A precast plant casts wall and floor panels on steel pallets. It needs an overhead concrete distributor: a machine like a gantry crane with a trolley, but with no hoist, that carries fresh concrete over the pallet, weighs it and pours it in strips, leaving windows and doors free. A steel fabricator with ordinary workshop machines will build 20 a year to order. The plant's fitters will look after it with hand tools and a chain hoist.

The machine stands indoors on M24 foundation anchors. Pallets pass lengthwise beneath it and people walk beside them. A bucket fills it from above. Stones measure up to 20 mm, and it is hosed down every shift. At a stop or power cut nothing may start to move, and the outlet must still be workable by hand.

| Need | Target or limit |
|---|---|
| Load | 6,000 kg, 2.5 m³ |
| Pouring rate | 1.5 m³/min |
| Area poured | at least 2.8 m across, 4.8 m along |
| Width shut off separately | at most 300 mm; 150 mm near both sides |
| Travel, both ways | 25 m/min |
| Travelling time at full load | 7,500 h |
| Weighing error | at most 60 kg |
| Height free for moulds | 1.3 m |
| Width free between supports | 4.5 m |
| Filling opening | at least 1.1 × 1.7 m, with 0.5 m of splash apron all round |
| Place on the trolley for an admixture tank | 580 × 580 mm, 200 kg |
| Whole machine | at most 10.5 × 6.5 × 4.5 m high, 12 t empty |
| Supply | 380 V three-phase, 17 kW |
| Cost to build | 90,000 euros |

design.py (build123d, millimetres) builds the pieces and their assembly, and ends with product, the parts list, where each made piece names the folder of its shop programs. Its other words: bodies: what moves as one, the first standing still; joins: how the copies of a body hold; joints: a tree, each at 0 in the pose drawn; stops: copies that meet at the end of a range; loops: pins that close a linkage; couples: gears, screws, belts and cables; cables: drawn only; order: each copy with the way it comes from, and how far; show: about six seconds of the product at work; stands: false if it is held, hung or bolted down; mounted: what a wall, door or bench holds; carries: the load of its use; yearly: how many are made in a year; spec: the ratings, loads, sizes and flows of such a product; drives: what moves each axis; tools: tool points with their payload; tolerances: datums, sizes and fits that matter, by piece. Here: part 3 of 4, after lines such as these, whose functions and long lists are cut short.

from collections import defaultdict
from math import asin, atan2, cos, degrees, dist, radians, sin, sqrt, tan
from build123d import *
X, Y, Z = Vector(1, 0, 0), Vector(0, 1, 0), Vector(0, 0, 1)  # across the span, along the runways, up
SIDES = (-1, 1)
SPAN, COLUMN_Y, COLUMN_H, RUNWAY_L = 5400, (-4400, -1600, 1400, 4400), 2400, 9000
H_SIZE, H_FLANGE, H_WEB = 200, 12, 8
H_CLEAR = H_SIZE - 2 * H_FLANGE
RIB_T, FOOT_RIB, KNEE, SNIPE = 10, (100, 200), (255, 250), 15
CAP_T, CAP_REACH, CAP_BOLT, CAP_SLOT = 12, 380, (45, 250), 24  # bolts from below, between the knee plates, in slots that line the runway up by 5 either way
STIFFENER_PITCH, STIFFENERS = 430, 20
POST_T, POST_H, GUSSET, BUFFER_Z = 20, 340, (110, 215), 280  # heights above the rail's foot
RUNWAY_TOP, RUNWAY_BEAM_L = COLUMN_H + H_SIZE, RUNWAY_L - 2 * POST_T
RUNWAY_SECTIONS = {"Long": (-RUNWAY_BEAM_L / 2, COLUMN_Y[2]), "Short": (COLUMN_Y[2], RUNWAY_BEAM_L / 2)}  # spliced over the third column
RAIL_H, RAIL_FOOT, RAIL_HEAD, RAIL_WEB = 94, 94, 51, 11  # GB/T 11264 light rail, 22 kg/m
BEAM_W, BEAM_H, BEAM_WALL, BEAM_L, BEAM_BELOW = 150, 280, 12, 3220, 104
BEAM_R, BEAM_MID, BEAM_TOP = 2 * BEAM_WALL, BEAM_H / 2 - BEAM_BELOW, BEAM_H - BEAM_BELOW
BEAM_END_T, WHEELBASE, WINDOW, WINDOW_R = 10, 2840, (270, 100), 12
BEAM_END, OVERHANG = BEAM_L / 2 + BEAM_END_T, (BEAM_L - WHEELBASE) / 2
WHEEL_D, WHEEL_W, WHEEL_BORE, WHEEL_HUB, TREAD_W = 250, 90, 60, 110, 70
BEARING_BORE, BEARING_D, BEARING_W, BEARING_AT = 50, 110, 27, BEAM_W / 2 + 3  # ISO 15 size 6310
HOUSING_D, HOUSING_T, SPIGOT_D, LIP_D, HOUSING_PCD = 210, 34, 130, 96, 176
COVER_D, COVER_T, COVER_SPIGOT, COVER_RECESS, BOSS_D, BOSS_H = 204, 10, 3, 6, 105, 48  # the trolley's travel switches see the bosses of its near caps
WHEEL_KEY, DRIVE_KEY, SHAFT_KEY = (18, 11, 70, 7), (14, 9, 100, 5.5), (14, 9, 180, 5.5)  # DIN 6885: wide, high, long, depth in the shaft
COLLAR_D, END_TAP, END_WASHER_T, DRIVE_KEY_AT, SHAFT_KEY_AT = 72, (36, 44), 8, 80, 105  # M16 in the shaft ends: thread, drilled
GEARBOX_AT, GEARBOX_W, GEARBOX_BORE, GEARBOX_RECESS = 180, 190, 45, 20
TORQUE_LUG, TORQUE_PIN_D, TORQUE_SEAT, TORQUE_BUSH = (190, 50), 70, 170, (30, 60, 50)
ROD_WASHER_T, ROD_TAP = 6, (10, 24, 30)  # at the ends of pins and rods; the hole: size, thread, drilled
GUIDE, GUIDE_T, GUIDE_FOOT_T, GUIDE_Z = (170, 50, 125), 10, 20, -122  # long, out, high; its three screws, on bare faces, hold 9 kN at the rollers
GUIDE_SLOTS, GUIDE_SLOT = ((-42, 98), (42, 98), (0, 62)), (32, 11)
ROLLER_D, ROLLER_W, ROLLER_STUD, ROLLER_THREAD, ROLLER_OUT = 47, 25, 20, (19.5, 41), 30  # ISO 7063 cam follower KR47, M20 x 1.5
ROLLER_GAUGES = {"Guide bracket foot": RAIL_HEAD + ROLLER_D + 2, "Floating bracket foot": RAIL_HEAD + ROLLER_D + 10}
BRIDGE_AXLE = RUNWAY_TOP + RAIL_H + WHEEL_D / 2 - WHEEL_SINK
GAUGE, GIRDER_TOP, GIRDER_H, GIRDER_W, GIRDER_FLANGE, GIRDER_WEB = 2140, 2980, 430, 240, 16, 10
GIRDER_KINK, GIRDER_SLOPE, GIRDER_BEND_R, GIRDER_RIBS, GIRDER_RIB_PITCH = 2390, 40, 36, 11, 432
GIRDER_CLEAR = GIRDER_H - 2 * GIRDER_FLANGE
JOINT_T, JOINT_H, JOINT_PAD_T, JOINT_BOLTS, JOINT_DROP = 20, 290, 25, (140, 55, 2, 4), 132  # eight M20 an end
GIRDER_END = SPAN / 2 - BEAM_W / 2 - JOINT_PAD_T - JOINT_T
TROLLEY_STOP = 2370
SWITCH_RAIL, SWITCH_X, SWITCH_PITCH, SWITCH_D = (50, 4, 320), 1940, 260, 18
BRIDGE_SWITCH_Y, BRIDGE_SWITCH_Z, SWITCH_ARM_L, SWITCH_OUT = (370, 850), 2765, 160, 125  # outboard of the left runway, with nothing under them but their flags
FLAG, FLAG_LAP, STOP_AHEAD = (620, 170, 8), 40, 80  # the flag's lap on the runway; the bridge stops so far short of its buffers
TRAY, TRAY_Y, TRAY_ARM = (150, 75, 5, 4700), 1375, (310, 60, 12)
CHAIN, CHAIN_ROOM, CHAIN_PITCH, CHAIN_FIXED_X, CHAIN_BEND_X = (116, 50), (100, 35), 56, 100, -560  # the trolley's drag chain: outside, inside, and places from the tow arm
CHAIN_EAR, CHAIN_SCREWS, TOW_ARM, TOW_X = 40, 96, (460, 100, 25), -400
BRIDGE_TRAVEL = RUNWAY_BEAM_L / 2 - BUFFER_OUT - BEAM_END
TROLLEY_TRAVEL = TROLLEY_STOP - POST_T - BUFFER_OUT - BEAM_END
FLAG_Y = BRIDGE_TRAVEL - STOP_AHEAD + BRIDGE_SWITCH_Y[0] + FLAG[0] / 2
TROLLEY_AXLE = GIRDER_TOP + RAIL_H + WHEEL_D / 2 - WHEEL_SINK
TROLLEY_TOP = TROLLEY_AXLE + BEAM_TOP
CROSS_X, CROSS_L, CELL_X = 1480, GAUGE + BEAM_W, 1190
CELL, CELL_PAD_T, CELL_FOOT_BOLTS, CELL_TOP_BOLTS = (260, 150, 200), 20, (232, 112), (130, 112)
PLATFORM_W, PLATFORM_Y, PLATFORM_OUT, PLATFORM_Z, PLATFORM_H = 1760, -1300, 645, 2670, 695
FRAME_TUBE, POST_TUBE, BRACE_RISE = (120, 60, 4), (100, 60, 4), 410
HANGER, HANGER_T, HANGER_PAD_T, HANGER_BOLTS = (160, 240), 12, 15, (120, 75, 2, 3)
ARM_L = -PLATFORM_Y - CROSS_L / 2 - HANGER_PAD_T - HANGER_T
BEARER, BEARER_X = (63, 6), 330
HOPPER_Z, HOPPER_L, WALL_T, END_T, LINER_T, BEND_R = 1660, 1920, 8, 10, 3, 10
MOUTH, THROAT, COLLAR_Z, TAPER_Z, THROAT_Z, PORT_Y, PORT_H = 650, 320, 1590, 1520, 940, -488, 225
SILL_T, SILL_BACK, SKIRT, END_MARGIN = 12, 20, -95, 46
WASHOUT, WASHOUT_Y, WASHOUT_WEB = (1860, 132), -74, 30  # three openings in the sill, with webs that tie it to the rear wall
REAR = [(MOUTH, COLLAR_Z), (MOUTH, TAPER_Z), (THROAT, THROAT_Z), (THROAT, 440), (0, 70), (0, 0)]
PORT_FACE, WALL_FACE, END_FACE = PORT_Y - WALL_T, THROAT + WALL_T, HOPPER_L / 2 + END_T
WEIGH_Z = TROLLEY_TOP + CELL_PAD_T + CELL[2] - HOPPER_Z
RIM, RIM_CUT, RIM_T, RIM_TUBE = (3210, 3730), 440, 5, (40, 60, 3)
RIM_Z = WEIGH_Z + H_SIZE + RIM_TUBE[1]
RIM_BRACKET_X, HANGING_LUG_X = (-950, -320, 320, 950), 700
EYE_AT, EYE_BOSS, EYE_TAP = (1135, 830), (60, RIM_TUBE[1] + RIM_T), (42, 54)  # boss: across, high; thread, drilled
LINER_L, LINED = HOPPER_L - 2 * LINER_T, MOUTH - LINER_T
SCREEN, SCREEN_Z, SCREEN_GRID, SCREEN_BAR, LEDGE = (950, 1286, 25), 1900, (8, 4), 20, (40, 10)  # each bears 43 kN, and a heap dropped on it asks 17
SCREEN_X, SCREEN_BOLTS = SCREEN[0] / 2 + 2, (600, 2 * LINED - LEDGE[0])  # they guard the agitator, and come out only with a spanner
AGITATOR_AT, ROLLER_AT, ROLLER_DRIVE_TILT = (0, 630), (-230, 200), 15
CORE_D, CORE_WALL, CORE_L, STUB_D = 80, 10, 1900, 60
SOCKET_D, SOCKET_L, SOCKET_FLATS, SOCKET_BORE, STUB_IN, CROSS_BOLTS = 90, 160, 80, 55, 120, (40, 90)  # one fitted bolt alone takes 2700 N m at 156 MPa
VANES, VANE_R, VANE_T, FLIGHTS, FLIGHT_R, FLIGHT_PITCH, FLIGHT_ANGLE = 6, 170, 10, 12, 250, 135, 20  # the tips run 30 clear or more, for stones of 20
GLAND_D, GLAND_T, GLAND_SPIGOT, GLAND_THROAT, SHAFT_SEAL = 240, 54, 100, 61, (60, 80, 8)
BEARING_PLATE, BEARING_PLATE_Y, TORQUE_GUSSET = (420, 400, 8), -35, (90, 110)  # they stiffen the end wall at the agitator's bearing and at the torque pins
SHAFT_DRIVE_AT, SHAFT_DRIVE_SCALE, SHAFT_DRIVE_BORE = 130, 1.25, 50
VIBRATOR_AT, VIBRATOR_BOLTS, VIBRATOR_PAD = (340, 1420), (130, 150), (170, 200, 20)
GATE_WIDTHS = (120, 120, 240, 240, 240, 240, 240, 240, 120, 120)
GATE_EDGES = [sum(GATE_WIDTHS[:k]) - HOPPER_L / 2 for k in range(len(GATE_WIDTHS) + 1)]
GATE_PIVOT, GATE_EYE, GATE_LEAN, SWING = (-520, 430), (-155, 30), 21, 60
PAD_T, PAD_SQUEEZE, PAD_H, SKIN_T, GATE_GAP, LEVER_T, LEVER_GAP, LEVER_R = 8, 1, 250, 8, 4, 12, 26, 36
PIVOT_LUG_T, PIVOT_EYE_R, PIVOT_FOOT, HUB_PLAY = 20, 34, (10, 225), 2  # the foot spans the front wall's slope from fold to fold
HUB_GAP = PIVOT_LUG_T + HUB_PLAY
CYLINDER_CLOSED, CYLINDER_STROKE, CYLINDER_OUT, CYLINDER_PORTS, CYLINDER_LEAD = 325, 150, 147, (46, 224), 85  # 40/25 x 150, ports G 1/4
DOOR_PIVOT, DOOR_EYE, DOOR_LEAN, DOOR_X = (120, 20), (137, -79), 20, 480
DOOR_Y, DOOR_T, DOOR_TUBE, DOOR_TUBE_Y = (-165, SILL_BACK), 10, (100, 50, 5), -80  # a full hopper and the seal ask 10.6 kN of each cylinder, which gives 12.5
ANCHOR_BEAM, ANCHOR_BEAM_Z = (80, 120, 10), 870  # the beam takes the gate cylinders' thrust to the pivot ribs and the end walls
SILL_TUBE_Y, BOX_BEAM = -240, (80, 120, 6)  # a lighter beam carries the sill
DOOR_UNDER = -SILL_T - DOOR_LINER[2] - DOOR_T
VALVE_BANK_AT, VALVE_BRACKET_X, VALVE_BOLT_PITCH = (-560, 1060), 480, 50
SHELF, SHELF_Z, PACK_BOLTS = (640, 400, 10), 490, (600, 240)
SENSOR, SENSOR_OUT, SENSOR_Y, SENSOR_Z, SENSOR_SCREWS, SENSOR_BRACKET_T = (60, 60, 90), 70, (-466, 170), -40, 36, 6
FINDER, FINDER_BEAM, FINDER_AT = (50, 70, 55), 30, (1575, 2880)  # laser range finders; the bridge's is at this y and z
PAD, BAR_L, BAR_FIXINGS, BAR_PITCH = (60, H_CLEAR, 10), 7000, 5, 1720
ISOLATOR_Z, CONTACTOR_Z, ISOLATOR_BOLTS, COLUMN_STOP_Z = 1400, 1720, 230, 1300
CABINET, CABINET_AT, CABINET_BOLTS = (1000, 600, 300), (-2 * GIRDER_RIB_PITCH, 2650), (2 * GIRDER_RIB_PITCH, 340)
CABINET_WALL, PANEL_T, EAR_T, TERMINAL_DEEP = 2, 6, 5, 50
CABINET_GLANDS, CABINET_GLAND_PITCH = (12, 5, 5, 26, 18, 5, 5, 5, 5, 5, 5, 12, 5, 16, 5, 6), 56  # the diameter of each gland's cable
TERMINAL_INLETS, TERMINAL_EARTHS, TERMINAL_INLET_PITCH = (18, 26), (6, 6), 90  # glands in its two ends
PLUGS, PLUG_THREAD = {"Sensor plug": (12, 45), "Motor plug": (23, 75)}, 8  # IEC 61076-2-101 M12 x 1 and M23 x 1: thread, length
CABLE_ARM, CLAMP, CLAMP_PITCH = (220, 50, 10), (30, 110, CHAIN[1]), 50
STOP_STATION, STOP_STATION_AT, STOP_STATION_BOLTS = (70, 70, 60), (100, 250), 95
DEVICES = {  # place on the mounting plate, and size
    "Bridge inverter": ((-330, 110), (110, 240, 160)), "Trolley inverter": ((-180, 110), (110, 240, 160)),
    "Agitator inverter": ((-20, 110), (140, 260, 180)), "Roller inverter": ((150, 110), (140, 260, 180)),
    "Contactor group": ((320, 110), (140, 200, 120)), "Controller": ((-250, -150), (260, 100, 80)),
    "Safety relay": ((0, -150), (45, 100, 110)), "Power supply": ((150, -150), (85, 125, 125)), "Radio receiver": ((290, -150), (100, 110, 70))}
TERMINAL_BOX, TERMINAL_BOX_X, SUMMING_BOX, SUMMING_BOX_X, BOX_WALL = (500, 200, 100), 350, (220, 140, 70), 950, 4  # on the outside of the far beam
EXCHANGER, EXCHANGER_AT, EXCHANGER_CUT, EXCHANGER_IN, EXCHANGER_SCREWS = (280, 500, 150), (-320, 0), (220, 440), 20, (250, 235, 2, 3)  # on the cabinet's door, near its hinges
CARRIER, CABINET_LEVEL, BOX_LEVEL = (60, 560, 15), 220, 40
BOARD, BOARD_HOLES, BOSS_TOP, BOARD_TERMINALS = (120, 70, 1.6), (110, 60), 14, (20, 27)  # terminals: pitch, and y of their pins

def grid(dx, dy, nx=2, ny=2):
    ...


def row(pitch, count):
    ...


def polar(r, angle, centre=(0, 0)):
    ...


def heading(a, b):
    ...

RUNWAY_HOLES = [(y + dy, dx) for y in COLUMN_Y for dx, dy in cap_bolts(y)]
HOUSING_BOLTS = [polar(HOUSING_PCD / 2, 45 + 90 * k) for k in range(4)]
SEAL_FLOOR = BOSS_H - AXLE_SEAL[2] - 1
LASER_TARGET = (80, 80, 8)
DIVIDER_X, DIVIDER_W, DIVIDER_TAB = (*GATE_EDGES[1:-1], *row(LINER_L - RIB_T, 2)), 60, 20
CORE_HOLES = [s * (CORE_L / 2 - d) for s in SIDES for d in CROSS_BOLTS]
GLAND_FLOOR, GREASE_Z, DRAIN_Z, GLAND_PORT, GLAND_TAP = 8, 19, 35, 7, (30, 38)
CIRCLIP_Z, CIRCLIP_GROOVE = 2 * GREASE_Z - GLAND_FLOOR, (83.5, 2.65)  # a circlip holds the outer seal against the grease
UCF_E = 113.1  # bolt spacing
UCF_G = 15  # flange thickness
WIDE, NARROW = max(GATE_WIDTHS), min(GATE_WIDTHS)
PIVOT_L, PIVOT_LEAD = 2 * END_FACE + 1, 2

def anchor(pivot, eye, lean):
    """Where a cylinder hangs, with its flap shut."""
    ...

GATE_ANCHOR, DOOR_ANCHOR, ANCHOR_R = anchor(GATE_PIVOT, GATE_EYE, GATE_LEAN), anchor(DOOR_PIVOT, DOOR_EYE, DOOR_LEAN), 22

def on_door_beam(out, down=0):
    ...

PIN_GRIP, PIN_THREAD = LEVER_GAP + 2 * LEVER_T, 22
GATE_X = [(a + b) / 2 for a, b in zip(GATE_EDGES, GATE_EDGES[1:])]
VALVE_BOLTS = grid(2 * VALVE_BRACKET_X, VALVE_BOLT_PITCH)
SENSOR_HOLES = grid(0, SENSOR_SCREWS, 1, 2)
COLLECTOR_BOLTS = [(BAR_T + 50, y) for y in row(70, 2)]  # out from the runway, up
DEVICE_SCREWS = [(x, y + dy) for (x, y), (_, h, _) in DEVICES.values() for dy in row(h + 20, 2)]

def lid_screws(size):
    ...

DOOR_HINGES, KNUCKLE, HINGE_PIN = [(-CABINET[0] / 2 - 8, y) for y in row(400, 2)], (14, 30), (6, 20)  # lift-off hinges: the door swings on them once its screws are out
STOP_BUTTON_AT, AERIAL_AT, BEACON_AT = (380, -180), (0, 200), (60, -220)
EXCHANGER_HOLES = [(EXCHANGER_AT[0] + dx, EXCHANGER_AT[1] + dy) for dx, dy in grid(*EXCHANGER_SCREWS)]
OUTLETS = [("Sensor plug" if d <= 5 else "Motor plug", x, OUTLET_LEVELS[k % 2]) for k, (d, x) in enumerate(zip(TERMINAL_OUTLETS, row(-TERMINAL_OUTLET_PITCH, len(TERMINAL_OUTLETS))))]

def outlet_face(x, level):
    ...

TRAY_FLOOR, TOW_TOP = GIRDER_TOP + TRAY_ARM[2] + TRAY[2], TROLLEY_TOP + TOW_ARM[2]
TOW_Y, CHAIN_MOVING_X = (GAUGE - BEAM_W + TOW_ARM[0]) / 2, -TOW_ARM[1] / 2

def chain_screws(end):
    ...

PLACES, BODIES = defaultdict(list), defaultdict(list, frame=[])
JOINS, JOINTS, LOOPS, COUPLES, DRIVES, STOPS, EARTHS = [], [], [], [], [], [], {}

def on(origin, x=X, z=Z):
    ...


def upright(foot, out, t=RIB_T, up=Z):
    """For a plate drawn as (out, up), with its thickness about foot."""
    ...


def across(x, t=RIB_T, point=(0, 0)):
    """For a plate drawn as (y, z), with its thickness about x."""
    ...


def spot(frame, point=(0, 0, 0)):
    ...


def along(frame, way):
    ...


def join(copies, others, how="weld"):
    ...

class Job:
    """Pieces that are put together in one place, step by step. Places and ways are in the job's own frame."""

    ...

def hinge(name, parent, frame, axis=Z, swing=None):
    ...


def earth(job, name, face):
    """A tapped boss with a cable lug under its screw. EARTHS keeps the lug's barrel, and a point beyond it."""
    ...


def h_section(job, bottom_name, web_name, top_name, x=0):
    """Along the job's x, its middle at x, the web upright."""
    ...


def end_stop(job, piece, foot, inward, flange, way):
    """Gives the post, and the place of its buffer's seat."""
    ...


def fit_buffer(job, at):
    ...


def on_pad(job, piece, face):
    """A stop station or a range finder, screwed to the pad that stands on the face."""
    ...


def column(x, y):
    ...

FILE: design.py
def runway(side):
    job = Job(f"runway {side:+d}", "frame", on((side * SPAN / 2, 0, COLUMN_H + H_SIZE / 2), Y))
    flats, stops = {}, {}
    for s, (name, (start, end)) in zip(SIDES, RUNWAY_SECTIONS.items()):
        flats[s] = bottom, web, top = h_section(job, *[f"{name} runway {flat}" for flat in ("bottom flange", "web", "top flange")], (start + end) / 2)
        for t in SIDES:
            job.put("Runway stiffener", [upright((x, t * H_WEB / 2, -H_CLEAR / 2), t * Y) for x in row(STIFFENER_PITCH, STIFFENERS) if start < x < end], t * Y, web)
        stops[s] = end_stop(job, "Runway stop post", Vector(s * RUNWAY_BEAM_L / 2, 0, H_SIZE / 2), -s * X, top, s * X)
        join(stops[s][0], web + bottom)  # the post is welded all round the ends of beam and rail
        if side < 0:
            job.put("Mounting pad", [on((x, H_SIZE / 2 - PAD[2], 0), -X, Y) for x in row(BAR_PITCH, BAR_FIXINGS) if start < x < end], Y, top + bottom)
            job.put("Switch flag", Pos(s * FLAG_Y, (H_SIZE + FLAG[1]) / 2 - FLAG_LAP, H_SIZE / 2), Z, top)
    if side < 0:
        job.put("Laser target", on((RUNWAY_BEAM_L / 2, (H_SIZE + LASER_TARGET[0]) / 2, FINDER_AT[1] - COLUMN_H - H_SIZE / 2), Y, X), Y, stops[1][0])
    for long, short in zip(*flats.values()):
        join(long, short)
    job.rail = job.put("Runway rail", Pos(0, 0, H_SIZE / 2), Z, flats[-1][2] + flats[1][2] + stops[-1][0] + stops[1][0])[0]
    job.buffers = {s: fit_buffer(job, at) for s, (_, at) in stops.items()}
    return job


def keyed(job, piece, size, frame, d, z, body, aside):
    job.put(piece, frame * on((d / 2 - size[3], 0, z), Z, X), [Vector(along(frame, X)) * 40, aside * 900], body=body)


def fit_gearmotor(job, piece, case, shaft, pin, bore, body, aside):
    """case, shaft: the gearbox's inner face, turned as its torque lug and as its keyway lie. aside: where the torque pin's bush, washer and bolt come from."""
    way, length = Vector(along(shaft, Z)), GEARBOX_W * (1 if bore == GEARBOX_BORE else SHAFT_DRIVE_SCALE)
    key_name, size, key_at = ("Drive key", DRIVE_KEY, DRIVE_KEY_AT) if bore == GEARBOX_BORE else ("Shaft key", SHAFT_KEY, SHAFT_KEY_AT)
    keyed(job, key_name, size, shaft, bore, key_at, body, Z if job.body == "bridge" else way)
    bush = job.put("Torque bush", pin * Pos(0, 0, TORQUE_SEAT), [way * 60, aside * 900])
    unit = job.place(piece, case) + job.place(piece.removeprefix("Left ").removeprefix("Right ").removeprefix("Far ").removeprefix("Near ").capitalize() + " output", shaft, body)
    job.step(unit, [way * (length - 10), (-X if job.body == "bridge" else aside) * 900])
    join(bush, unit[:1], "press")  # it is pressed into the lug first, and slides onto the pin with the gearbox
    job.put("Rod washer", pin * Pos(0, 0, TORQUE_SEAT + TORQUE_BUSH[2]), [way * 200, aside * 900])
    job.screws("Rod end bolt", pin, [(0, 0)], TORQUE_SEAT + TORQUE_BUSH[2] + ROD_WASHER_T, 200, aside)
    job.put("End washer", shaft * Pos(0, 0, length - GEARBOX_RECESS), way, body=body)
    job.put("Shaft end bolt", shaft * Pos(0, 0, length - GEARBOX_RECESS + END_WASHER_T), way, body=body)
    return unit


AXLE_CLEAR = 340  # past the end of a drive axle


def wheel_set(job, x, inboard, driven, rail):
    """A wheel, its axle and two bearings in a wheel beam. Warmed to 150 C, the wheel takes its axle by hand; a ram tied to the housing's bolt holes presses it out again."""
    body, frame = f"wheel {len(PLACES['Wheel']) + 1}", on((x, 0, 0), X, inboard * Y)
    wheel = job.put("Wheel", frame, -Z, body=body)
    shaft = Job(f"axle of {body}", body, job.frame)
    axle = shaft.put("Drive axle" if driven else "Idle axle", frame, Z, wheel, "press")
    keyed(shaft, "Wheel key", WHEEL_KEY, frame, WHEEL_BORE, 0, body, Z)
    job.add(shaft, -inboard * Y)
    for s in SIDES:
        wall = on((x, s * BEAM_W / 2, 0), X, s * Y)
        job.put("Bearing housing", wall, s * Y, travel=AXLE_CLEAR)
        seat = wall * Pos(0, 0, BEARING_AT - BEAM_W / 2)
        inner = job.place("Wheel bearing inner ring", seat, body)
        job.step(inner + job.place("Wheel bearing outer ring", seat), s * Y, AXLE_CLEAR)
        join(inner, axle, "press")
        is_open = driven and s == inboard
        cap = job.put("Open bearing cap" if is_open else "Blind bearing cap", wall * Pos(0, 0, HOUSING_T), s * Y, travel=AXLE_CLEAR)
        if is_open:
            job.put("Axle seal", wall * Pos(0, 0, HOUSING_T + SEAL_FLOOR), s * Y, cap, "press")
        job.screws("Housing bolt", wall, HOUSING_BOLTS, HOUSING_T + COVER_T)
    hinge(body, job.body, job.frame * frame)
    COUPLES.append({"follows": body, "drive": job.body, "between": [wheel[0], rail], "friction": True})
    return body


def beam_weldment(name, body, frame, inboard, up):
    """The driven wheel is at -x, its gearmotor on the inboard side, with the motor up (1) or down (-1)."""
    job = Job(name, body, frame)
    job.inboard, job.up = inboard, up
    job.tube = job.put("Wheel beam", Pos(0, 0, BEAM_MID))
    job.boxes = {s: job.put("Wheel box", on((s * WHEELBASE / 2, 0, 0), s * X), s * X, job.tube) for s in SIDES}
    job.ends = {s: job.put("Beam end plate", on((s * BEAM_L / 2, 0, 0), s * Y, s * X), s * X, job.boxes[s])[0] for s in SIDES}
    job.pin = on((TORQUE_LUG[0] - WHEELBASE / 2, inboard * BEAM_W / 2, up * TORQUE_LUG[1]), X, inboard * Y)
    job.put("Torque pin", job.pin, inboard * Y, job.boxes[-1])
    return job


def running_gear(job, beam, gearmotor, rail, wheels_in):
    """Wheels, guide rollers and drive of one beam, fitted in the job that holds it; the wheels in the job wheels_in."""
    gear, inward = Job("", job.body, beam.frame), beam.inboard * Y
    foot = "Guide bracket foot" if beam.inboard < 0 else "Floating bracket foot"
    gear.steps = wheels_in.steps
    driven = wheel_set(gear, -WHEELBASE / 2, beam.inboard, True, rail)
    wheel_set(gear, WHEELBASE / 2, beam.inboard, False, rail)
    gear.steps = job.steps
    for s in SIDES:
        face = on((s * BEAM_END, 0, GUIDE_Z), -s * Y)
        bracket = Job(f"guide bracket {len(PLACES['Guide bracket']) + 1}", job.body, gear.frame * face)
        back = bracket.put("Guide bracket", on((0, GUIDE_T, 0), X, -Y))
        bracket.put(foot, Location(), Y, back)
        gear.add(bracket, s * X)
        for piece, out in (("Bracket washer", 0), ("Bracket screw", 2)):
            gear.put(piece, [face * on((x, GUIDE_T + out, z), X, Y) for x, z in GUIDE_SLOTS], s * X)
        studs, rollers = [face * Pos(x, ROLLER_OUT, 0) for x in row(ROLLER_GAUGES[foot], 2)], []
        for stud in studs:
            body = f"guide roller {len(PLACES['Guide roller stud']) + 1}"
            rollers += gear.place("Guide roller stud", stud) + gear.place("Guide roller ring", stud * Pos(0, 0, -ROLLER_W), body)
            hinge(body, job.body, gear.frame * stud)
        gear.step(rollers, -Z)
        gear.put("Guide roller nut", [stud * Pos(0, 0, GUIDE_FOOT_T) for stud in studs], [Z * 25, s * X * 200])
    face = on((-WHEELBASE / 2, beam.inboard * GEARBOX_AT, 0), X, inward)
    return fit_gearmotor(gear, gearmotor, face, face, beam.pin, GEARBOX_BORE, driven, beam.up * Z)


TRAY_CLAMP_X, TOW_CLAMP_X = TOW_X + CHAIN_FIXED_X + CHAIN_EAR + CLAMP[0], TOW_X + CHAIN_MOVING_X + CHAIN_EAR + CLAMP[0]
LANE_DROP = 120  # the cables lie on arms, so far below the girder's top
BRIDGE_FINDER = on((-(SPAN + BEAM_W) / 2, *FINDER_AT), Y, -X)  # it sees the target on the left runway's far post
TROLLEY_FINDER = Pos(POST_T - TROLLEY_STOP - FINDER[0] / 2, GAUGE / 2, GIRDER_TOP + POST_H)  # it sees the end plate of the trolley's far beam


def girder(side):
    """Its ribs face outward, to -y of its own frame."""
    job = Job(f"girder {side:+d}", "bridge", on((0, side * GAUGE / 2, GIRDER_TOP - GIRDER_H + GIRDER_FLANGE), -side * X))
    top_z, outer = GIRDER_CLEAR + GIRDER_FLANGE, -GIRDER_W / 2
    bottom = job.put("Girder bottom flange", on((0, 0, 0), -Y))
    web = job.put("Girder web", upright((0, 0, 0), X, GIRDER_WEB), Z, bottom)
    top = job.put("Girder top flange", Pos(0, 0, GIRDER_CLEAR + GIRDER_FLANGE / 2), Z, web)
    ribs = job.put("Girder rib", [upright((x, -GIRDER_WEB / 2, 0), -Y) for x in row(GIRDER_RIB_PITCH, GIRDER_RIBS)], -Y, web)
    for s in SIDES:
        job.put("Girder joint plate", on((s * GIRDER_END, 0, top_z - JOINT_DROP), s * Y, s * X), s * X, web + top)
    job.rail = job.put("Trolley rail", Pos(0, 0, top_z), Z, top)[0]
    stops = {s: end_stop(job, "Trolley stop post", Vector(s * (TROLLEY_STOP - POST_T), 0, top_z), -s * X, top, Z) for s in SIDES}
    if side < 0:
        job.put("Switch rail", [Pos(s * SWITCH_X, outer - SWITCH_RAIL[0] / 2, top_z) for s in SIDES], -Y, top)
        job.put("Travel switch", [Pos(s * SWITCH_X + dx, outer - SWITCH_RAIL[0] / 2, top_z - SWITCH_RAIL[0] / 2) for s in SIDES for dx in row(SWITCH_PITCH, 2)], -Z)
    else:
        tray_y, tray_z = GAUGE / 2 - TRAY_Y, top_z + TRAY_ARM[2]
        arms = job.put("Tray arm", [on((x, tray_y - TRAY[0] / 2 + TRAY_ARM[0] / 2, top_z + TRAY_ARM[2] / 2), Y) for x in row(1100, 5)], Z, top)
        tray = job.put("Cable tray", on((0, tray_y, tray_z), -X), Z, arms)
        for s in SIDES:
            job.put("Tray end plate", on((s * TRAY[3] / 2, tray_y, tray_z + TRAY[1] / 2), s * Y, s * X), s * X, tray)
        job.put("Cable clamp", on((-TRAY_CLAMP_X, tray_y, tray_z + TRAY[2]), -X), Z, tray)
        for x, rib in zip(row(GIRDER_RIB_PITCH, GIRDER_RIBS), ribs):
            if abs(x + CABINET_AT[0]) > CABINET[0] / 2 + 100:
                job.put("Cable arm", on((x + RIB_T, outer + 50 - CABLE_ARM[0] / 2, top_z - LANE_DROP - CABLE_ARM[1] / 2), Y, X), -Y, [rib])
        join(earth(job, "bridge", on((3.5 * GIRDER_RIB_PITCH, -GIRDER_WEB / 2, 150), -Z, -Y)), web)
        for dx in row(CABINET_BOLTS[0], 2):
            rib = ribs[row(GIRDER_RIB_PITCH, GIRDER_RIBS).index(dx - CABINET_AT[0])]
            job.put("Cabinet carrier", on((dx - CABINET_AT[0], outer, CABINET_AT[1] - GIRDER_TOP + top_z), X, -Y), -Y, [rib])
        job.put("Range finder pad", job.frame.inverse() * TROLLEY_FINDER, Z, stops[1][0])
    job.buffers = {-side * s: fit_buffer(job, at) for s, (_, at) in stops.items()}
    return job


ISOLATOR_FACE, CONTACTOR_FACE = [on((-SPAN / 2, COLUMN_Y[2] + H_SIZE / 2 + PAD[2], z), -X, Y) for z in (ISOLATOR_Z, CONTACTOR_Z)]
BAR_FACE = on((-(SPAN + H_SIZE) / 2, 0, COLUMN_H + H_SIZE / 2), -Y, -X)
CABINET_BACK = on((CABINET_AT[0], (GAUGE + GIRDER_W) / 2 + CARRIER[2], CABINET_AT[1]), -X, Y)


def cabinet():
    job = Job("cabinet", "bridge", CABINET_BACK)
    panel = Job("panel", "bridge", CABINET_BACK * Pos(0, 0, CABINET_WALL))
    panel.put("Mounting plate", Location())
    panel.step([panel.place(name, Pos(*at, PANEL_T))[0] for name, (at, _) in DEVICES.items()], Z)
    panel.screws("Lid screw", Location(), DEVICE_SCREWS, PANEL_T + EAR_T)
    job.put("Cabinet", Location())
    job.add(panel)
    job.screws("Mounting bolt", Location(), grid(*CABINET_BOLTS), CABINET_WALL + PANEL_T)
    door = Job("cabinet door", "bridge", CABINET_BACK * Pos(0, 0, CABINET[2]))
    door.put("Cabinet door", Location())

    door.put("Heat exchanger", Pos(*EXCHANGER_AT, CABINET_WALL))
    door.put("Lid screw", [on((x, y, 0), X, -Z) for x, y in EXCHANGER_HOLES], -Z)
    for name, at in (("Stop button", STOP_BUTTON_AT), ("Aerial", AERIAL_AT), ("Beacon", BEACON_AT)):
        door.put(name, Pos(*at, CABINET_WALL))
        door.put(name + " nut", Pos(*at, -6), -Z)
    job.add(door, [Y * (HINGE_PIN[1] + 2), Z * 600])
    job.screws("Lid screw", Location(), lid_screws(CABINET), CABINET[2] + CABINET_WALL)
    return job.steps


def bridge(runways):
    job = Job("bridge", "bridge")
    beams = {s: beam_weldment(f"carriage {s:+d}", "bridge", on((s * SPAN / 2, 0, BRIDGE_AXLE), Y), s, 1) for s in SIDES}
    job.girders, joint_z = {s: girder(s) for s in SIDES}, GIRDER_TOP - JOINT_DROP
    for s, beam in beams.items():
        beam.put("Carriage joint pad", [on((t * GAUGE / 2, s * BEAM_W / 2, joint_z - BRIDGE_AXLE), -s * X, s * Y) for t in SIDES], s * Y, beam.tube)
        beam.put("Cable arm", [on((t * GAUGE / 6, s * (BEAM_W + CABLE_ARM[0]) / 2, GIRDER_TOP - BRIDGE_AXLE - CABLE_ARM[1] / 2), Y, X) for t in SIDES], s * Y, beam.tube)
    left, switches, level = beams[-1], [s * y for s in SIDES for y in BRIDGE_SWITCH_Y], BRIDGE_SWITCH_Z - BRIDGE_AXLE
    left.put("Collector arm", left.frame.inverse() * BAR_FACE * on((0, 0, 0), Z, -X), Y, left.tube)
    left.put("Switch arm", [on((y, (BEAM_W + SWITCH_ARM_L) / 2, level), Y) for y in switches], Y, left.tube)
    left.put("Range finder pad", left.frame.inverse() * BRIDGE_FINDER, Y, left.boxes[1])
    left.put("Travel switch", [on((y, BEAM_W / 2 + SWITCH_OUT, level + SWITCH_RAIL[0] / 2), X, -Z) for y in switches], Z)
    job.add(left)
    for s in SIDES:
        job.add(job.girders[s], X)
    job.add(beams[1], X)
    for s in SIDES:
        for t in SIDES:
            for u in SIDES:
                job.screws("Girder bolt", on((s * GIRDER_END, t * GAUGE / 2, joint_z), Y, -s * X), [p for p in grid(*JOINT_BOLTS) if p[0] * u > 0], 0, 300, u * Y)
    job.units = [running_gear(job, beams[s], name, runways[s].rail, beams[s]) for s, name in ((-1, "Left bridge gearmotor"), (1, "Right bridge gearmotor"))]
    for face in (BRIDGE_FINDER, TROLLEY_FINDER):
        on_pad(job, "Range finder", face)
    job.steps += cabinet()
    STOPS.extend({"joint": "bridge", "at": s * BRIDGE_TRAVEL, "between": [beams[1].ends[s], runways[1].buffers[s]]} for s in SIDES)
    return job


POST_X, HANGER_Z = (PLATFORM_W - POST_TUBE[1]) / 2, TROLLEY_AXLE + BEAM_MID

def platform():
    job, level, front = Job("platform", "trolley"), PLATFORM_Z + FRAME_TUBE[0] / 2, PLATFORM_Y - PLATFORM_OUT + FRAME_TUBE[1] / 2
    post_y, post_face, deck, slant = PLATFORM_Y - POST_TUBE[0] / 2, PLATFORM_Y - POST_TUBE[0], PLATFORM_Z + FRAME_TUBE[0], (Y + Z).normalized()
    back = job.put("Platform back", Pos(0, post_y, level))
    sides = []
    for s in SIDES:
        x = s * POST_X
        post = job.put("Platform post", on((x, post_y, PLATFORM_Z + PLATFORM_H / 2), Z, X), s * X, back)
        side = job.put("Platform side", on((x, (front + post_face) / 2, level), Y, s * Z), -Y, post)
        brace = Vector(x, post_face - BRACE_RISE / 2, deck + BRACE_RISE / 2) + X.cross(slant) * -FRAME_TUBE[0] / 2
        job.put("Platform brace", on(brace, slant, -X), Z, post + side)
        web = job.put("Hanger web", across(x, HANGER_T, (PLATFORM_Y + ARM_L / 2, HANGER_Z)), Y, post)
        foot = job.put("Hanger plate", on((x, PLATFORM_Y + ARM_L, HANGER_Z), X, Y), Y, web)
        for t in SIDES:
            job.put("Hanger rib", upright((x + t * HANGER_T / 2, PLATFORM_Y + ARM_L, HANGER_Z), t * X, up=-Y), t * X, web + foot)
        sides += side
    beam = job.put("Platform front", Pos(0, front, level), -Y, sides)
    job.put("Platform bearer", [on((s * BEARER_X, PLATFORM_Y - PLATFORM_OUT / 2, deck), s * Y) for s in SIDES], Z, back + beam)
    return job


def box_face(x):
    return on((x, CROSS_L / 2 + PAD[2], TROLLEY_AXLE + BEAM_MID), -X, Y)


BOXES = (("Terminal box", TERMINAL_BOX, TERMINAL_BOX_X, "Terminal strip"), ("Summing box", SUMMING_BOX, SUMMING_BOX_X, "Summing board"))
CELL_SEATS = [Pos(s * CELL_X, t * GAUGE / 2, TROLLEY_TOP + CELL_PAD_T) for s in SIDES for t in SIDES]


def trolley(girders):
    job = Job("trolley", "trolley")
    beams = {s: beam_weldment(f"trolley side {s:+d}", "trolley", on((0, s * GAUGE / 2, TROLLEY_AXLE), -X), s, -1) for s in SIDES}
    for s in SIDES:
        cross = Job(f"cross beam {s:+d}", "trolley", on((s * CROSS_X, 0, TROLLEY_TOP + H_SIZE / 2), Y))
        bottom, _, _ = h_section(cross, "Cross beam flange", "Cross beam web", "Cross beam flange")
        join(bottom, beams[-1].boxes[-s] + beams[1].boxes[-s])
        job.add(beams[s], s * Y)
        job.add(cross)
    for s in SIDES:
        job.put("Load cell pad", [Pos(t * CELL_X, s * GAUGE / 2, TROLLEY_TOP) for t in SIDES], Z, beams[s].tube)
    hangers = [on((s * POST_X, -CROSS_L / 2, HANGER_Z), X, -Y) for s in SIDES]
    job.put("Hanger pad", hangers, -Y, beams[-1].tube)
    arm = job.put("Tow arm", on((TOW_X, TOW_Y, TOW_TOP - TOW_ARM[2] / 2), Y), Z, beams[1].tube)
    job.put("Cable clamp", Pos(TOW_CLAMP_X, TRAY_Y, TOW_TOP), Z, arm)
    join(earth(job, "trolley", box_face(TERMINAL_BOX_X + 400) * Pos(0, -TERMINAL_INLET_PITCH / 2, -PAD[2])), beams[1].tube)
    job.put("Mounting pad", [box_face(x + dx) * Pos(0, 0, -PAD[2]) for _, size, x, _ in BOXES for dx in row(size[0] + 30, 2)], Y, beams[1].tube)
    job.units = [running_gear(job, beams[s], name, girders[s].rail, job) for s, name in ((-1, "Near trolley gearmotor"), (1, "Far trolley gearmotor"))]
    for name, size, x, content in BOXES:
        face, box = box_face(x), Job(name.lower(), "trolley", box_face(x))
        box.put(name, Location())
        box.put(content, Pos(0, 0, BOSS_TOP))
        box.screws("Board screw", Location(), grid(*BOARD_HOLES), BOSS_TOP + BOARD[2])
        box.put(name + " lid", Pos(0, 0, size[2]))
        box.screws("Lid screw", Location(), lid_screws(size), size[2] + CABINET_WALL)
        job.add(box, Y)
        job.screws("Box screw", face, grid(size[0] + 30, 0, 2, 1), BOX_WALL + 2)
    job.add(platform(), -Y)
    for face in hangers:
        job.screws("Flange bolt", face, grid(*HANGER_BOLTS), HANGER_PAD_T + HANGER_T)
    STOPS.extend({"joint": "trolley", "at": s * TROLLEY_TRAVEL, "between": [beams[1].ends[-s], girders[1].buffers[s]]} for s in SIDES)
    return job


HOPPER = Pos(0, 0, HOPPER_Z)


def end_face(side, point):
    """On the outside of an end wall, its y up."""
    return on((side * END_FACE, *point), side * Y, side * X)


SHAFT_DRIVES = {"agitator": end_face(1, AGITATOR_AT), "roller": end_face(1, ROLLER_AT) * Rot(0, 0, ROLLER_DRIVE_TILT - 90)}


TROLLEY_LEVEL, TROLLEY_LANE = 3020, 630  # the cables run behind the hopper


def sensor_place(side, k):
    return on((side * (END_FACE + SENSOR_OUT), SENSOR_Y[k], SENSOR_Z), side * X)


def vibrator_face(side):
    return end_face(side, VIBRATOR_AT) * Pos(0, 0, BOX_BEAM[0])


def hopper_end(side):
    job, x, out = Job(f"hopper end {side:+d}", "trolley", HOPPER), side * (END_FACE - END_T / 2), side * X
    job.wall = job.put("End wall", across(x, END_T))
    job.collar = job.put("Collar end", across(x, END_T, (0, (COLLAR_Z + RIM_Z) / 2)), Z, job.wall)
    job.lining = job.put("End liner", across(side * (HOPPER_L - LINER_T) / 2, LINER_T), -out, job.wall)
    job.glands = dict(zip(SHAFT_DRIVES, job.put("Seal housing", [end_face(side, at) for at in (AGITATOR_AT, ROLLER_AT)], out, job.wall)))
    job.put("Bearing plate", across(side * (END_FACE + BEARING_PLATE[2] / 2), BEARING_PLATE[2], (BEARING_PLATE_Y, AGITATOR_AT[1])), out, job.wall)
    job.put("Cable arm", on((side * (END_FACE + CABLE_ARM[2] / 2), TROLLEY_LANE + 15, TROLLEY_LEVEL - 8 - CABLE_ARM[1] / 2 - HOPPER_Z), Y, X), out, job.wall)
    beam = job.put("Vibrator beam", on((side * (END_FACE + BOX_BEAM[0] / 2), 0, VIBRATOR_AT[1]), Y), out, job.wall)
    job.put("Vibrator pad", vibrator_face(side), out, beam)
    job.put("Sensor bracket", [sensor_place(side, k) for k in range(2)], out, job.wall)
    if side > 0:
        for face in SHAFT_DRIVES.values():
            foot = face * Pos(*[v * SHAFT_DRIVE_SCALE for v in TORQUE_LUG], 0) * Rot(0, 0, heading((0, 0), TORQUE_LUG))
            pin = job.put("Torque pin", foot, out, job.wall)
            job.put("Torque gusset", [foot * upright((0, s * TORQUE_PIN_D / 2, 0), s * Y) for s in SIDES], out, job.wall + pin)
    else:
        job.put("Stop station pad", end_face(side, STOP_STATION_AT), out, job.wall)
    return job


def hopper_side(side, wall, liner):
    job, out = Job(f"hopper side {side:+d}", "trolley", HOPPER), side * Y
    job.wall = job.put(wall, Location())
    job.collar = job.put("Collar side", upright((0, side * (MOUTH + WALL_T / 2), 0), X, WALL_T), Z, job.wall)
    job.lining = job.put(liner, Location(), -out, job.collar + job.wall)
    job.put("Screen ledge", Pos(0, side * (LINED - LEDGE[0] / 2), SCREEN_Z - LEDGE[1] / 2), -out, job.lining)
    flange = job.put("Collar flange", Pos(0, side * (MOUTH + WALL_T + H_SIZE / 2), WEIGH_Z + H_FLANGE / 2), out, job.collar)
    job.put("Hanging lug", [upright((s * HANGING_LUG_X, side * (MOUTH + WALL_T + H_SIZE + H_FLANGE / 2), WEIGH_Z), X, H_FLANGE) for s in SIDES], out, flange)
    job.brackets = job.put("Rim bracket", [upright((x, side * (MOUTH + WALL_T), WEIGH_Z + H_FLANGE), out, WALL_T) for x in RIM_BRACKET_X], Z, flange + job.collar)
    cheeks = row(LEVER_GAP + LEVER_T, 2)
    if side < 0:
        job.beam = job.put("Anchor beam", Pos(0, -WALL_FACE - ANCHOR_BEAM[0] / 2, ANCHOR_BEAM_Z), out, job.wall)
        job.put("Pivot rib", [across(x, PIVOT_LUG_T) for x in GATE_EDGES[2:-2:2]], out, job.wall + job.beam)
        job.put("Pivot lug", [across(x, PIVOT_LUG_T) for x in GATE_EDGES[1:-1:2]], out, job.wall)
        job.put("Gate anchor lug", [across(x + dx, LEVER_T) for x in GATE_X for dx in cheeks], out, job.beam)
        job.put("Valve bracket", [Pos(s * VALVE_BRACKET_X, 0, 0) for s in SIDES], out, job.wall)
    else:
        job.beam = job.put("Door beam", on((0, *on_door_beam(BOX_BEAM[0] / 2)), X, Vector(0, *polar(-1, heading(*REAR[3:5])))), out, job.wall)
        job.put("Door lug", [across(s * DOOR_X + dx) for s in SIDES for dx in row(NARROW - PIVOT_LUG_T + RIB_T, 2)], out, job.beam)
        job.put("Door anchor lug", [across(s * DOOR_X + dx, LEVER_T) for s in SIDES for dx in cheeks], out, job.wall)
        join(earth(job, "hopper", on((TERMINAL_BOX_X + 250, MOUTH + WALL_T, COLLAR_Z + 150), X, Y)), job.collar)
        brackets = job.put("Shelf bracket", [across(s * 250, point=(WALL_FACE, SHELF_Z)) for s in SIDES], out, job.wall)
        job.put("Shelf", PACK_SEAT * Pos(0, 0, -SHELF[2]), out, brackets + job.wall)
    return job


PACK_SEAT = Pos(0, WALL_FACE + SHELF[1] / 2, SHELF_Z + SHELF[2])


def rim():
    job, (x, y), under = Job("rim", "trolley", HOPPER * Pos(0, 0, RIM_Z)), [size / 2 for size in RIM], -RIM_TUBE[1] / 2
    ends = job.put("Rim end plate", [Pos(s * (x + LINER_L / 2) / 2, 0, 0) for s in SIDES])
    job.plates = {s: job.put("Rim side plate", on((0, 0, 0), s * X), s * Y, ends) for s in SIDES}

    def edge(point, out):
        return on(Vector(*point, under) - out * RIM_TUBE[0] / 2, Z.cross(out))

    job.joists = job.put("Rim joist", [on((s * CELL_X, 0, under), Y) for s in SIDES], -Z, job.plates[-1] + job.plates[1])
    for s in SIDES:
        job.put("Rim side tube", edge((0, s * y), s * Y), -Z, job.plates[s])
    job.put("Rim end tube", [edge((s * x, 0), s * X) for s in SIDES], -Z, job.plates[-1] + job.plates[1])
    for t in SIDES:
        job.put("Rim corner tube", [edge((s * (x - RIM_CUT / 2), t * (y - RIM_CUT / 2)), (s * X + t * Y).normalized()) for s in SIDES], -Z, job.plates[t])
    return job


def hopper_weldment():
    job = Job("hopper", "trolley", HOPPER)
    ends, front, rear = {s: hopper_end(s) for s in SIDES}, hopper_side(-1, "Front wall", "Front liner"), hopper_side(1, "Rear wall", "Rear liner")
    job.add(ends[-1])
    sill = job.put("Sill", Pos(0, 0, -SILL_T), X, ends[-1].wall + ends[1].wall)
    dividers = job.put("Port divider", [across(x) for x in DIVIDER_X], Z, sill)
    job.put("Sill stiffener", on((0, SILL_TUBE_Y, -SILL_T - BOX_BEAM[0] / 2), X, Y), X, sill + ends[-1].wall + ends[1].wall)
    job.add(front, -Y)
    job.add(rear, Y)
    job.add(ends[1], X)
    join(front.wall + front.beam + rear.wall + rear.beam, ends[-1].wall + ends[1].wall)
    join(dividers, front.wall + front.lining)
    join(sill, rear.wall + rear.lining + ends[-1].lining + ends[1].lining)
    for s in SIDES:
        job.put("Pivot boss", on((s * HOPPER_L / 2, *GATE_PIVOT), Y, -s * X), -Y, ends[s].wall)
    join(front.lining + rear.lining, ends[-1].lining + ends[1].lining)
    join(front.collar + rear.collar, ends[-1].collar + ends[1].collar)
    tops = {}
    for s in SIDES:
        beam = Job(f"weigh beam {s:+d}", "trolley", HOPPER * on((s * CELL_X, 0, WEIGH_Z + H_SIZE / 2), Y))
        _, web, tops[s] = h_section(beam, "Weigh beam bottom flange", "Weigh beam web", "Weigh beam top flange")
        job.add(beam, s * X)
        join(web, front.collar + rear.collar)
    for s in SIDES:
        job.put("Eye boss", [Pos(s * EYE_AT[0], t * EYE_AT[1], WEIGH_Z + H_SIZE + EYE_BOSS[1] / 2) for t in SIDES], Z, tops[s])
    top = rim()
    job.add(top)
    for s, side, joist in zip(SIDES, (front, rear), top.joists):
        join(top.plates[s], side.collar + side.brackets)
        join([joist], tops[s])
        job.put("Eye bolt", [on((t * EYE_AT[0], s * EYE_AT[1], RIM_Z + RIM_T), t * X + s * Y) for t in SIDES])
    job.ends = ends
    return job


def shaft(job, name, at, way):
    """The agitator or the roller: the rotor is lowered in, and its stubs come through the end walls."""
    rotor = Job(name, name, HOPPER * Pos(0, *at))
    tube = rotor.put("Shaft tube", Location())
    for s in SIDES:
        rotor.put("Shaft socket", on((s * CORE_L / 2, 0, 0), Z, s * X), s * X, tube)
    if name == "roller":
        for turn in (Rot(360 * k / VANES, 0, 0) for k in range(VANES)):
            rotor.put("Roller vane", turn * Pos(0, 0, -VANE_T / 2), Vector(along(turn, Y)), tube)
    else:
        for k, x in enumerate(row(FLIGHT_PITCH, FLIGHTS)):  # the two halves are of opposite hands
            turn = Rot(120 * k, 0, 0)
            rotor.put("Agitator flight", Pos(x, 0, 0) * turn * Rot(0, 90 + (FLIGHT_ANGLE if x > 0 else -FLIGHT_ANGLE), 0) * Pos(0, 0, -VANE_T / 2), Vector(along(turn, Y)), tube)
    job.add(rotor, way)
    for s in SIDES:
        face, out, gland = end_face(s, at), s * X, [job.ends[s].glands[name]]
        for z in (GLAND_FLOOR, CIRCLIP_Z - SHAFT_SEAL[2]):
            job.put("Shaft seal", face * on((0, 0, z + SHAFT_SEAL[2]), X, -Z), out, gland, "press")
        job.put("Seal circlip", face * Pos(0, 0, CIRCLIP_Z), out, gland, "snap")
        job.put("Grease nipple", face * on((0, GLAND_D / 2, GREASE_Z), X, Y), [Z * 15, out * 500])
        stub = job.put("Drive stub shaft" if s > 0 else "Idle stub shaft", face * Rot(0, 0, 90), out, body=name)
        inner = job.place("Flange bearing inner ring", face * Pos(0, 0, GLAND_T), name)
        job.step(inner + [job.place(f"Flange bearing {part}", face * Pos(0, 0, GLAND_T))[0] for part in ("outer ring", "housing")], out)
        join(inner, stub, "press")  # a light m6 fit; the ring's own two grub screws lock it
        job.screws("Flange bearing bolt", face, grid(UCF_E, UCF_E), GLAND_T + UCF_G)
    job.put("Cross bolt", [Pos(x, at[0], at[1] + SOCKET_FLATS / 2) for x in CORE_HOLES], Z, body=name, travel=2200)
    job.put("Lock nut", [on((x, at[0], at[1] - SOCKET_FLATS / 2), X, -Z) for x in CORE_HOLES], [-Z * 125, Y * 160, -Z * 900] if name == "roller" else [-Z * 35, Y * 100, Z * 2200], body=name)
    hinge(name, "trolley", rotor.frame, X)


def shaft_drive(job, name, at):
    case = SHAFT_DRIVES[name]
    stub, pin = end_face(1, at) * Pos(0, 0, SHAFT_DRIVE_AT) * Rot(0, 0, 90), case * Pos(*[v * SHAFT_DRIVE_SCALE for v in TORQUE_LUG], 0)
    return fit_gearmotor(job, name.capitalize() + " gearmotor", case * Pos(0, 0, SHAFT_DRIVE_AT), stub, pin, SHAFT_DRIVE_BORE, name, X)


def cylinder_place(x, anchor_at, lean):
    return on((x, *anchor_at), Vector(0, *polar(-1, 90 - lean)), Vector(0, *polar(1, -lean)))


def pin_through(job, x, point, body):
    """Where two narrow gates stand side by side, their pins draw out away from each other."""
    head, out = -X if x in (GATE_X[0], GATE_X[-2]) else X, Y * (900 if point[0] > 0 else -900)
    job.put("Eye pin", on(Vector(x, *point) + head * PIN_GRIP / 2, Y, head), [head * (PIN_GRIP + PIN_THREAD + 3), out], body=body)
    job.put("Lock nut", on(Vector(x, *point) - head * PIN_GRIP / 2, Y, -head), [-head * (PIN_THREAD + 2), out], body=body)


def flap_gear(job, name, x, pivot, eye, lean, levers, hub_piece, width):
    """Hub, bushes and cylinder of a gate or of the door."""
    tube = job.put(hub_piece, on((x, *pivot), Y, X), X, levers)
    for s in SIDES:
        job.put("Pivot bush", on((x + s * (width - HUB_GAP) / 2, *pivot), Y, -s * X), s * X, tube, "press")
    at, point = cylinder_place(x, anchor(pivot, eye, lean), lean), (pivot[0] + eye[0], pivot[1] + eye[1])
    unit = job.place("Cylinder barrel", at, name + " barrel") + job.place("Cylinder rod", at * Pos(CYLINDER_OUT, 0, 0), name + " rod")
    job.step(unit, Z)
    pin_through(job, x, point, job.body)
    hinge(name + " barrel", "trolley", HOPPER * at, Y, [-20, 20])
    JOINTS.append({"name": name + " rod", "type": "slide", "on": name + " barrel", "moves": name + " rod", "at": spot(HOPPER, (x, *point)), "axis": along(at, X), "range": [-CYLINDER_OUT, CYLINDER_STROKE - CYLINDER_OUT]})
    LOOPS.append({"between": [name + " rod", job.body], "at": spot(HOPPER, (x, *point)), "axis": [1, 0, 0]})
    return unit


# At 100 bar a cylinder holds its flap shut with 1950 N m, against 820 from the concrete, and is weakest when it pulls at 60 degrees, with 615. Its brake is its pair of check valves.
CYLINDER_RATING = {"rated": 600, "peak": 1900, "brake": True}


def gate(k):
    name, x, width = f"gate {k + 1}", GATE_X[k], GATE_WIDTHS[k]
    job, size = Job(name, name, HOPPER), "Wide" if width == WIDE else "Narrow"
    skin = job.put(size + " gate skin", Pos(x, *GATE_PIVOT))
    levers = job.put("Gate lever", [across(x + dx, LEVER_T, GATE_PIVOT) for dx in row(LEVER_GAP + LEVER_T, 2)], -Y, skin)
    hinge(name, "trolley", HOPPER * Pos(x, *GATE_PIVOT), -X, [0, SWING])
    unit = flap_gear(job, name, x, GATE_PIVOT, GATE_EYE, GATE_LEAN, levers, size + " hub", width)
    job.put(size + " gate pad", on((x, PORT_FACE + PAD_SQUEEZE, PAD_H / 2 - 10), X, -Y), Y, skin, "glue")
    DRIVES.append({"joint": name, "by": unit, **CYLINDER_RATING, "speed": 40})
    return job


def washout_door():
    job, middle = Job("washout door", "washout door", HOPPER), sum(DOOR_Y) / 2
    floor = job.put("Door plate", Pos(0, middle, DOOR_UNDER))
    job.put("Door liner", Pos(0, WASHOUT_Y, DOOR_UNDER + DOOR_T), Z, floor)
    tube = job.put("Door stiffener", Pos(0, DOOR_TUBE_Y, DOOR_UNDER - DOOR_TUBE[1] / 2), -Z, floor)
    hinge(job.name, "trolley", HOPPER * Pos(0, *DOOR_PIVOT), X, [0, SWING])
    for s in SIDES:
        levers = job.put("Door lever", [across(s * DOOR_X + dx, LEVER_T, DOOR_PIVOT) for dx in row(LEVER_GAP + LEVER_T, 2)], Y, floor + tube)
        unit = flap_gear(job, "left door" if s < 0 else "right door", s * DOOR_X, DOOR_PIVOT, DOOR_EYE, DOOR_LEAN, levers, "Narrow hub", NARROW)
    job.put("Door seal", Pos(0, WASHOUT_Y, DOOR_UNDER + DOOR_T), Z, floor, "glue")
    DRIVES.append({"joint": job.name, "by": unit, **CYLINDER_RATING, "speed": 20})  # one of its two cylinders
    return job


def thread_rod(job, point):
    job.put("Pivot rod", on((0, *point), Y, X), -X)
    for s in SIDES:
        end = on((s * PIVOT_L / 2, *point), Y, s * X)
        job.put("Rod washer", end, s * X)
        job.screws("Rod end bolt", end, [(0, 0)], ROD_WASHER_T)


def hopper():
    job = hopper_weldment()
    shaft(job, "roller", ROLLER_AT, [Y * 170 + Z * 140, Z * 2500])
    shaft(job, "agitator", AGITATOR_AT, Z)
    job.add(washout_door(), [Y * 30 - Z * 60, -Z * 900])
    thread_rod(job, DOOR_PIVOT)
    for s in SIDES:
        pin_through(job, s * DOOR_X, DOOR_ANCHOR, "trolley")
    for k in range(len(GATE_WIDTHS)):
        job.add(gate(k), -Y)
    thread_rod(job, GATE_PIVOT)
    for x in GATE_X:
        pin_through(job, x, GATE_ANCHOR, "trolley")
    on_pad(job, "Stop station", end_face(-1, STOP_STATION_AT))
    job.put("Valve bank", Pos(0, *VALVE_BANK_AT), -Y)
    job.screws("Valve bank screw", Pos(0, *VALVE_BANK_AT), VALVE_BOLTS, 50, 70, -Y)
    job.put("Power pack", PACK_SEAT, Y)
    job.screws("Mounting bolt", PACK_SEAT, grid(*PACK_BOLTS), 6, 35, Y)
    for s in SIDES:
        seat = vibrator_face(s) * Pos(0, 0, VIBRATOR_PAD[2])
        job.put("Vibrator", seat, s * X)
        job.screws("Foot bolt", seat, grid(*VIBRATOR_BOLTS), 16)
        for k in range(2):
            job.put("Obstacle sensor", sensor_place(s, k), -Z)
            job.screws("Box screw", sensor_place(s, k), SENSOR_HOLES, SENSOR_BRACKET_T, 20, s * X)
    job.units = [shaft_drive(job, "agitator", AGITATOR_AT), shaft_drive(job, "roller", ROLLER_AT)]
    for s in SIDES:
        job.put("Inlet screen", Pos(s * SCREEN_X, 0, SCREEN_Z))
        job.screws("Foot bolt", Pos(s * SCREEN_X, 0, SCREEN_Z), grid(*SCREEN_BOLTS), SCREEN[2])
    seats = [HOPPER.inverse() * seat for seat in CELL_SEATS]
    job.put("Load cell", seats, -Z)
    job.put("Foot bolt", [seat * on((x, y, CELL[2] - 20), X, -Z) for seat in seats for x, y in grid(*CELL_TOP_BOLTS)], -Z)
    return job


def erect():
    site = Job("site", "frame")
    runways = {s: runway(s) for s in SIDES}
    for s in SIDES:
        for y in COLUMN_Y:
            site.add(column(s * SPAN / 2, y))
        site.add(runways[s])
        for t in SIDES:
            site.screws("Flange bolt", on((s * SPAN / 2, 0, COLUMN_H - CAP_T), X, -Z), [(dx, -y) for y, dx in RUNWAY_HOLES if dx * t > 0], 0, 300, t * X)
    for name, face in (("Isolator", ISOLATOR_FACE), ("Stop contactor", CONTACTOR_FACE)):
        site.put(name, face, Y)
        site.screws("Box screw", face, grid(0, ISOLATOR_BOLTS, 1, 2), EAR_T)
    site.put("Conductor bar", BAR_FACE, -X)
    site.screws("Bar screw", BAR_FACE, grid(BAR_PITCH, 0, BAR_FIXINGS, 1), 11)
    span = bridge(runways)
    site.add(span)
    site.put("Current collector", BAR_FACE, -X, body="bridge")
    site.put("Bar screw", [BAR_FACE * on((-RIB_T, y, z), Y, -X) for z, y in COLLECTOR_BOLTS], Y, body="bridge")
    crab = trolley(span.girders)
    site.add(crab)
    chain = [site.place(f"Drag chain {run} run", Pos(TOW_X, TRAY_Y, TRAY_FLOOR), body)[0] for run, body in (("lower", "bridge"), ("upper", "trolley"))]
    site.step(chain, [Z * (TRAY[1] + 5), Y * 600])
    for body, end, z in (("bridge", CHAIN_FIXED_X, TRAY_FLOOR), ("trolley", CHAIN_MOVING_X, TOW_TOP)):
        site.put("Box screw", [Pos(TOW_X + x, TRAY_Y + y, z + EAR_T) for x, y in chain_screws(end)], body=body)
    bucket = hopper()
    site.add(bucket, Z, 2600)
    for s in SIDES:
        site.put("Foot bolt", [seat * Pos(x, y, 20) for seat in CELL_SEATS if seat.position.Y * s > 0 for x, y in grid(*CELL_FOOT_BOLTS)], [Z * 145, s * Y * 1200], body="trolley")
    for name, x, level in OUTLETS:
        site.put(name, box_face(TERMINAL_BOX_X) * Location(outlet_face(x, level)), [Z * (PLUG_THREAD + 4), Y * 600], body="trolley")
    JOINTS[:0] = [{"name": "bridge", "type": "slide", "on": "frame", "moves": "bridge", "at": [0, 0, RUNWAY_TOP + RAIL_H], "axis": [0, 1, 0], "range": [-BRIDGE_TRAVEL, BRIDGE_TRAVEL], "lifts_off": True},
                  {"name": "trolley", "type": "slide", "on": "bridge", "moves": "trolley", "at": [0, 0, GIRDER_TOP + RAIL_H], "axis": [1, 0, 0], "range": [-TROLLEY_TRAVEL, TROLLEY_TRAVEL], "lifts_off": True}]
    # Each travel gearmotor: 1400 rpm over 44 on a 250 wheel is 25 m/min; 1.5 kW gives 3.4 kN at the rail, 0.75 kW half of that.
    # Loaded, rolling and speeding up at 0.2 m/s2, the bridge needs 4.6 kN of 6.8 and the trolley 3.7 kN for two seconds, then 1.6 of 3.4; slowing at 0.4 m/s2 asks 2.7 of it.
    # Each axis has two gearmotors on one inverter; one of them is listed, with its own rating
    DRIVES[:0] = [{"joint": "bridge", "by": span.units[0], "rated": 3400, "peak": 6800, "speed": 417, "brake": True},
                  {"joint": "trolley", "by": crab.units[0], "rated": 1700, "peak": 3400, "speed": 417, "brake": True},
                  {"joint": "agitator", "by": bucket.units[0], "rated": 1500, "peak": 2700, "speed": 144},
                  {"joint": "roller", "by": bucket.units[1], "rated": 1000, "peak": 1800, "speed": 216}]
    return site.steps


ORDER = erect()

# ---------------------------------------------------------------- Cables and hoses
# 380 V three-phase and earth, 17 kW, 32 A: isolator with 40 A fuses > stop contactor > conductor bar 60 A > collector > main contactor 40 A in the cabinet (4 x 6 mm2).
#   The controller holds what the four inverters draw together to 12 kW, and slows the agitator first.
# The isolator's column, the bridge, the trolley and the hopper each have an earth wire of 6 mm2 and a boss, so that no wheel or load cell carries a fault current.
#   The other runway carries nothing electric; the building bonds it at its anchors.
# 24 V, 20 A, from the power supply: controller, safety relay, receiver, beacon, switches, sensors, encoders, the cabinet's heat exchanger and thirteen valves of 0.35 A.
# 10 V, 60 mA, from the controller's weighing input: four load cells in parallel on the summing board, where the sense pair joins the excitation.
# Bridge motors, 2 x 3.6 A: bridge inverter, one hybrid cable each for windings, brake and encoder.
# Trolley motors, 2 x 2 A: trolley inverter; agitator and roller, 8.7 A each: their inverters; pump, 6.7 A, and vibrators, 2 x 0.7 A: the contactor group.
#   All by the power cable in the drag chain (25 x 2.5 mm2) to the terminal box, and a plugged cable each from there; the brakes by the inverters' brake outputs.
# The signal cable in the chain has 18 pairs, each screened by itself: the weight, three encoders, the fieldbus, 24 V, the scanners and the hopper's stop button.
# Position: each travel inverter closes its speed loop on its motors' encoders; the controller reads both range finders, to 2 mm, whatever the wheels slip.
#   The travel switches go to the controller, a cable each. Each cylinder's stroke sensor goes to the fieldbus node on the valve bank, the door's to the node on the pack;
#   so a gate is held at any angle, one that a stone keeps open is reported, and agitator and roller don't run while the door is open.
# Stops: the four stations on the left columns, 1,300 above the floor, drop the stop contactor and with it the conductor bar.
#   The handset's stop, by the receiver's safety contacts, and the buttons on cabinet and hopper open both channels of the safety relay, which drops the main contactor and the inverters' torque.
#   Either way nothing starts to move: the brakes close, the valves centre, the check valves lock gates and door where they are, and the dump valve empties the accumulator.
#   A gate is then moved by the hand pump and its valve's push pin. The beacon sounds before a start and flashes while the machine runs; a scanner's warning slows and then stops the travel.
# Oil, 100 bar, 15 l/min: power pack > valve bank > two hoses (DN 5) to each gate's cylinder; the door's cylinders from the valve on the pack.
#   A pressure switch unloads the pump once the accumulator is charged. With all gates worked every 150 s the oil takes up 0.3 kW, and stays 25 K above the air; a thermostat stops the pump at 65 C.
# The cores fan out to several devices in the cabinet, and each cable is drawn to one of them. Cable ties, hose fittings and the handset aren't drawn

CABLES = []


def cable(d, *runs, finish="black rubber"):
    """Runs of (body, corner, corner, ...). Each corner is rounded, starting five diameters from it, or less where its two legs are short."""
    corners = [(body, Vector(point)) for body, *points in runs for point in points]
    ways = [(b - a).normalized() for (_, a), (_, b) in zip(corners, corners[1:])]
    legs = [(b - a).length for (_, a), (_, b) in zip(corners, corners[1:])]
    legs[0], legs[-1] = 2 * legs[0], 2 * legs[-1]
    through = [(*corners[0], ways[0])]
    for k, (body, corner) in enumerate(corners[1:-1]):
        back = min(5 * d, 0.48 * legs[k], 0.48 * legs[k + 1])
        through += [(body, corner - ways[k] * back, ways[k]), (body, corner + ways[k + 1] * back, ways[k + 1])]
    through.append((*corners[-1], ways[-1]))
    CABLES.append({"d": d, "finish": finish, "through": [[body, [round(v, 1) for v in point], [round(v, 3) for v in way]] for body, point, way in through]})


def terminal(name, shift=0):
    """From a device's terminals out to the level of the glands."""
    (x, y), (_, h, deep) = DEVICES[name]
    return [spot(CABINET_BACK, (x + shift, y - h / 2 + 15, z)) for z in (CABINET_WALL + PANEL_T + deep - TERMINAL_DEEP, CABINET_LEVEL + 25)]


def through_gland(name, gland, shift):
    """From a device down through the cabinet's floor."""
    x, y, z = spot(CABINET_BACK, (row(CABINET_GLAND_PITCH, len(CABINET_GLANDS))[gland], -CABINET[1] / 2, CABINET_LEVEL))
    return [*terminal(name, shift), (x, y, z + max(85, 5 * CABINET_GLANDS[gland])), (x, y, z - 135)]


def along_girder(name, gland, shift, side):
    """Round the cabinet's end, and along the far girder to its end, in a lane of its own."""
    start, d, step = through_gland(name, gland, shift), CABINET_GLANDS[gland], 12 * (gland if side > 0 else gland - 5)
    beside_cabinet, x, lane, level = CABINET_AT[0] + side * (CABINET[0] / 2 + 80), side * (GIRDER_END - 15 - step), GIRDER_LANE + step, GIRDER_TOP - LANE_DROP + d / 2 + 1
    return [*start, (beside_cabinet, lane, start[-1][2]), (beside_cabinet, lane, level), (x, lane, level)]


def to_carriage(name, gland, shift, side, y, *end):
    """Along the far girder to a carriage, then beside that to y."""
    start = along_girder(name, gland, shift, side)
    x, lane, _ = start[-1]
    cable(CABINET_GLANDS[gland], ("bridge", *start, (x, lane, BRIDGE_LEVEL), (x, y, BRIDGE_LEVEL), *end))


GIRDER_LANE, BRIDGE_LEVEL, EARTH_WIRE, BAR_X = 1240, GIRDER_TOP + 26, "green plastic", -(SPAN + H_SIZE) / 2
STATION_LEAD = (0, STOP_STATION[1] / 2, RIB_T + STOP_STATION[2] - 10)
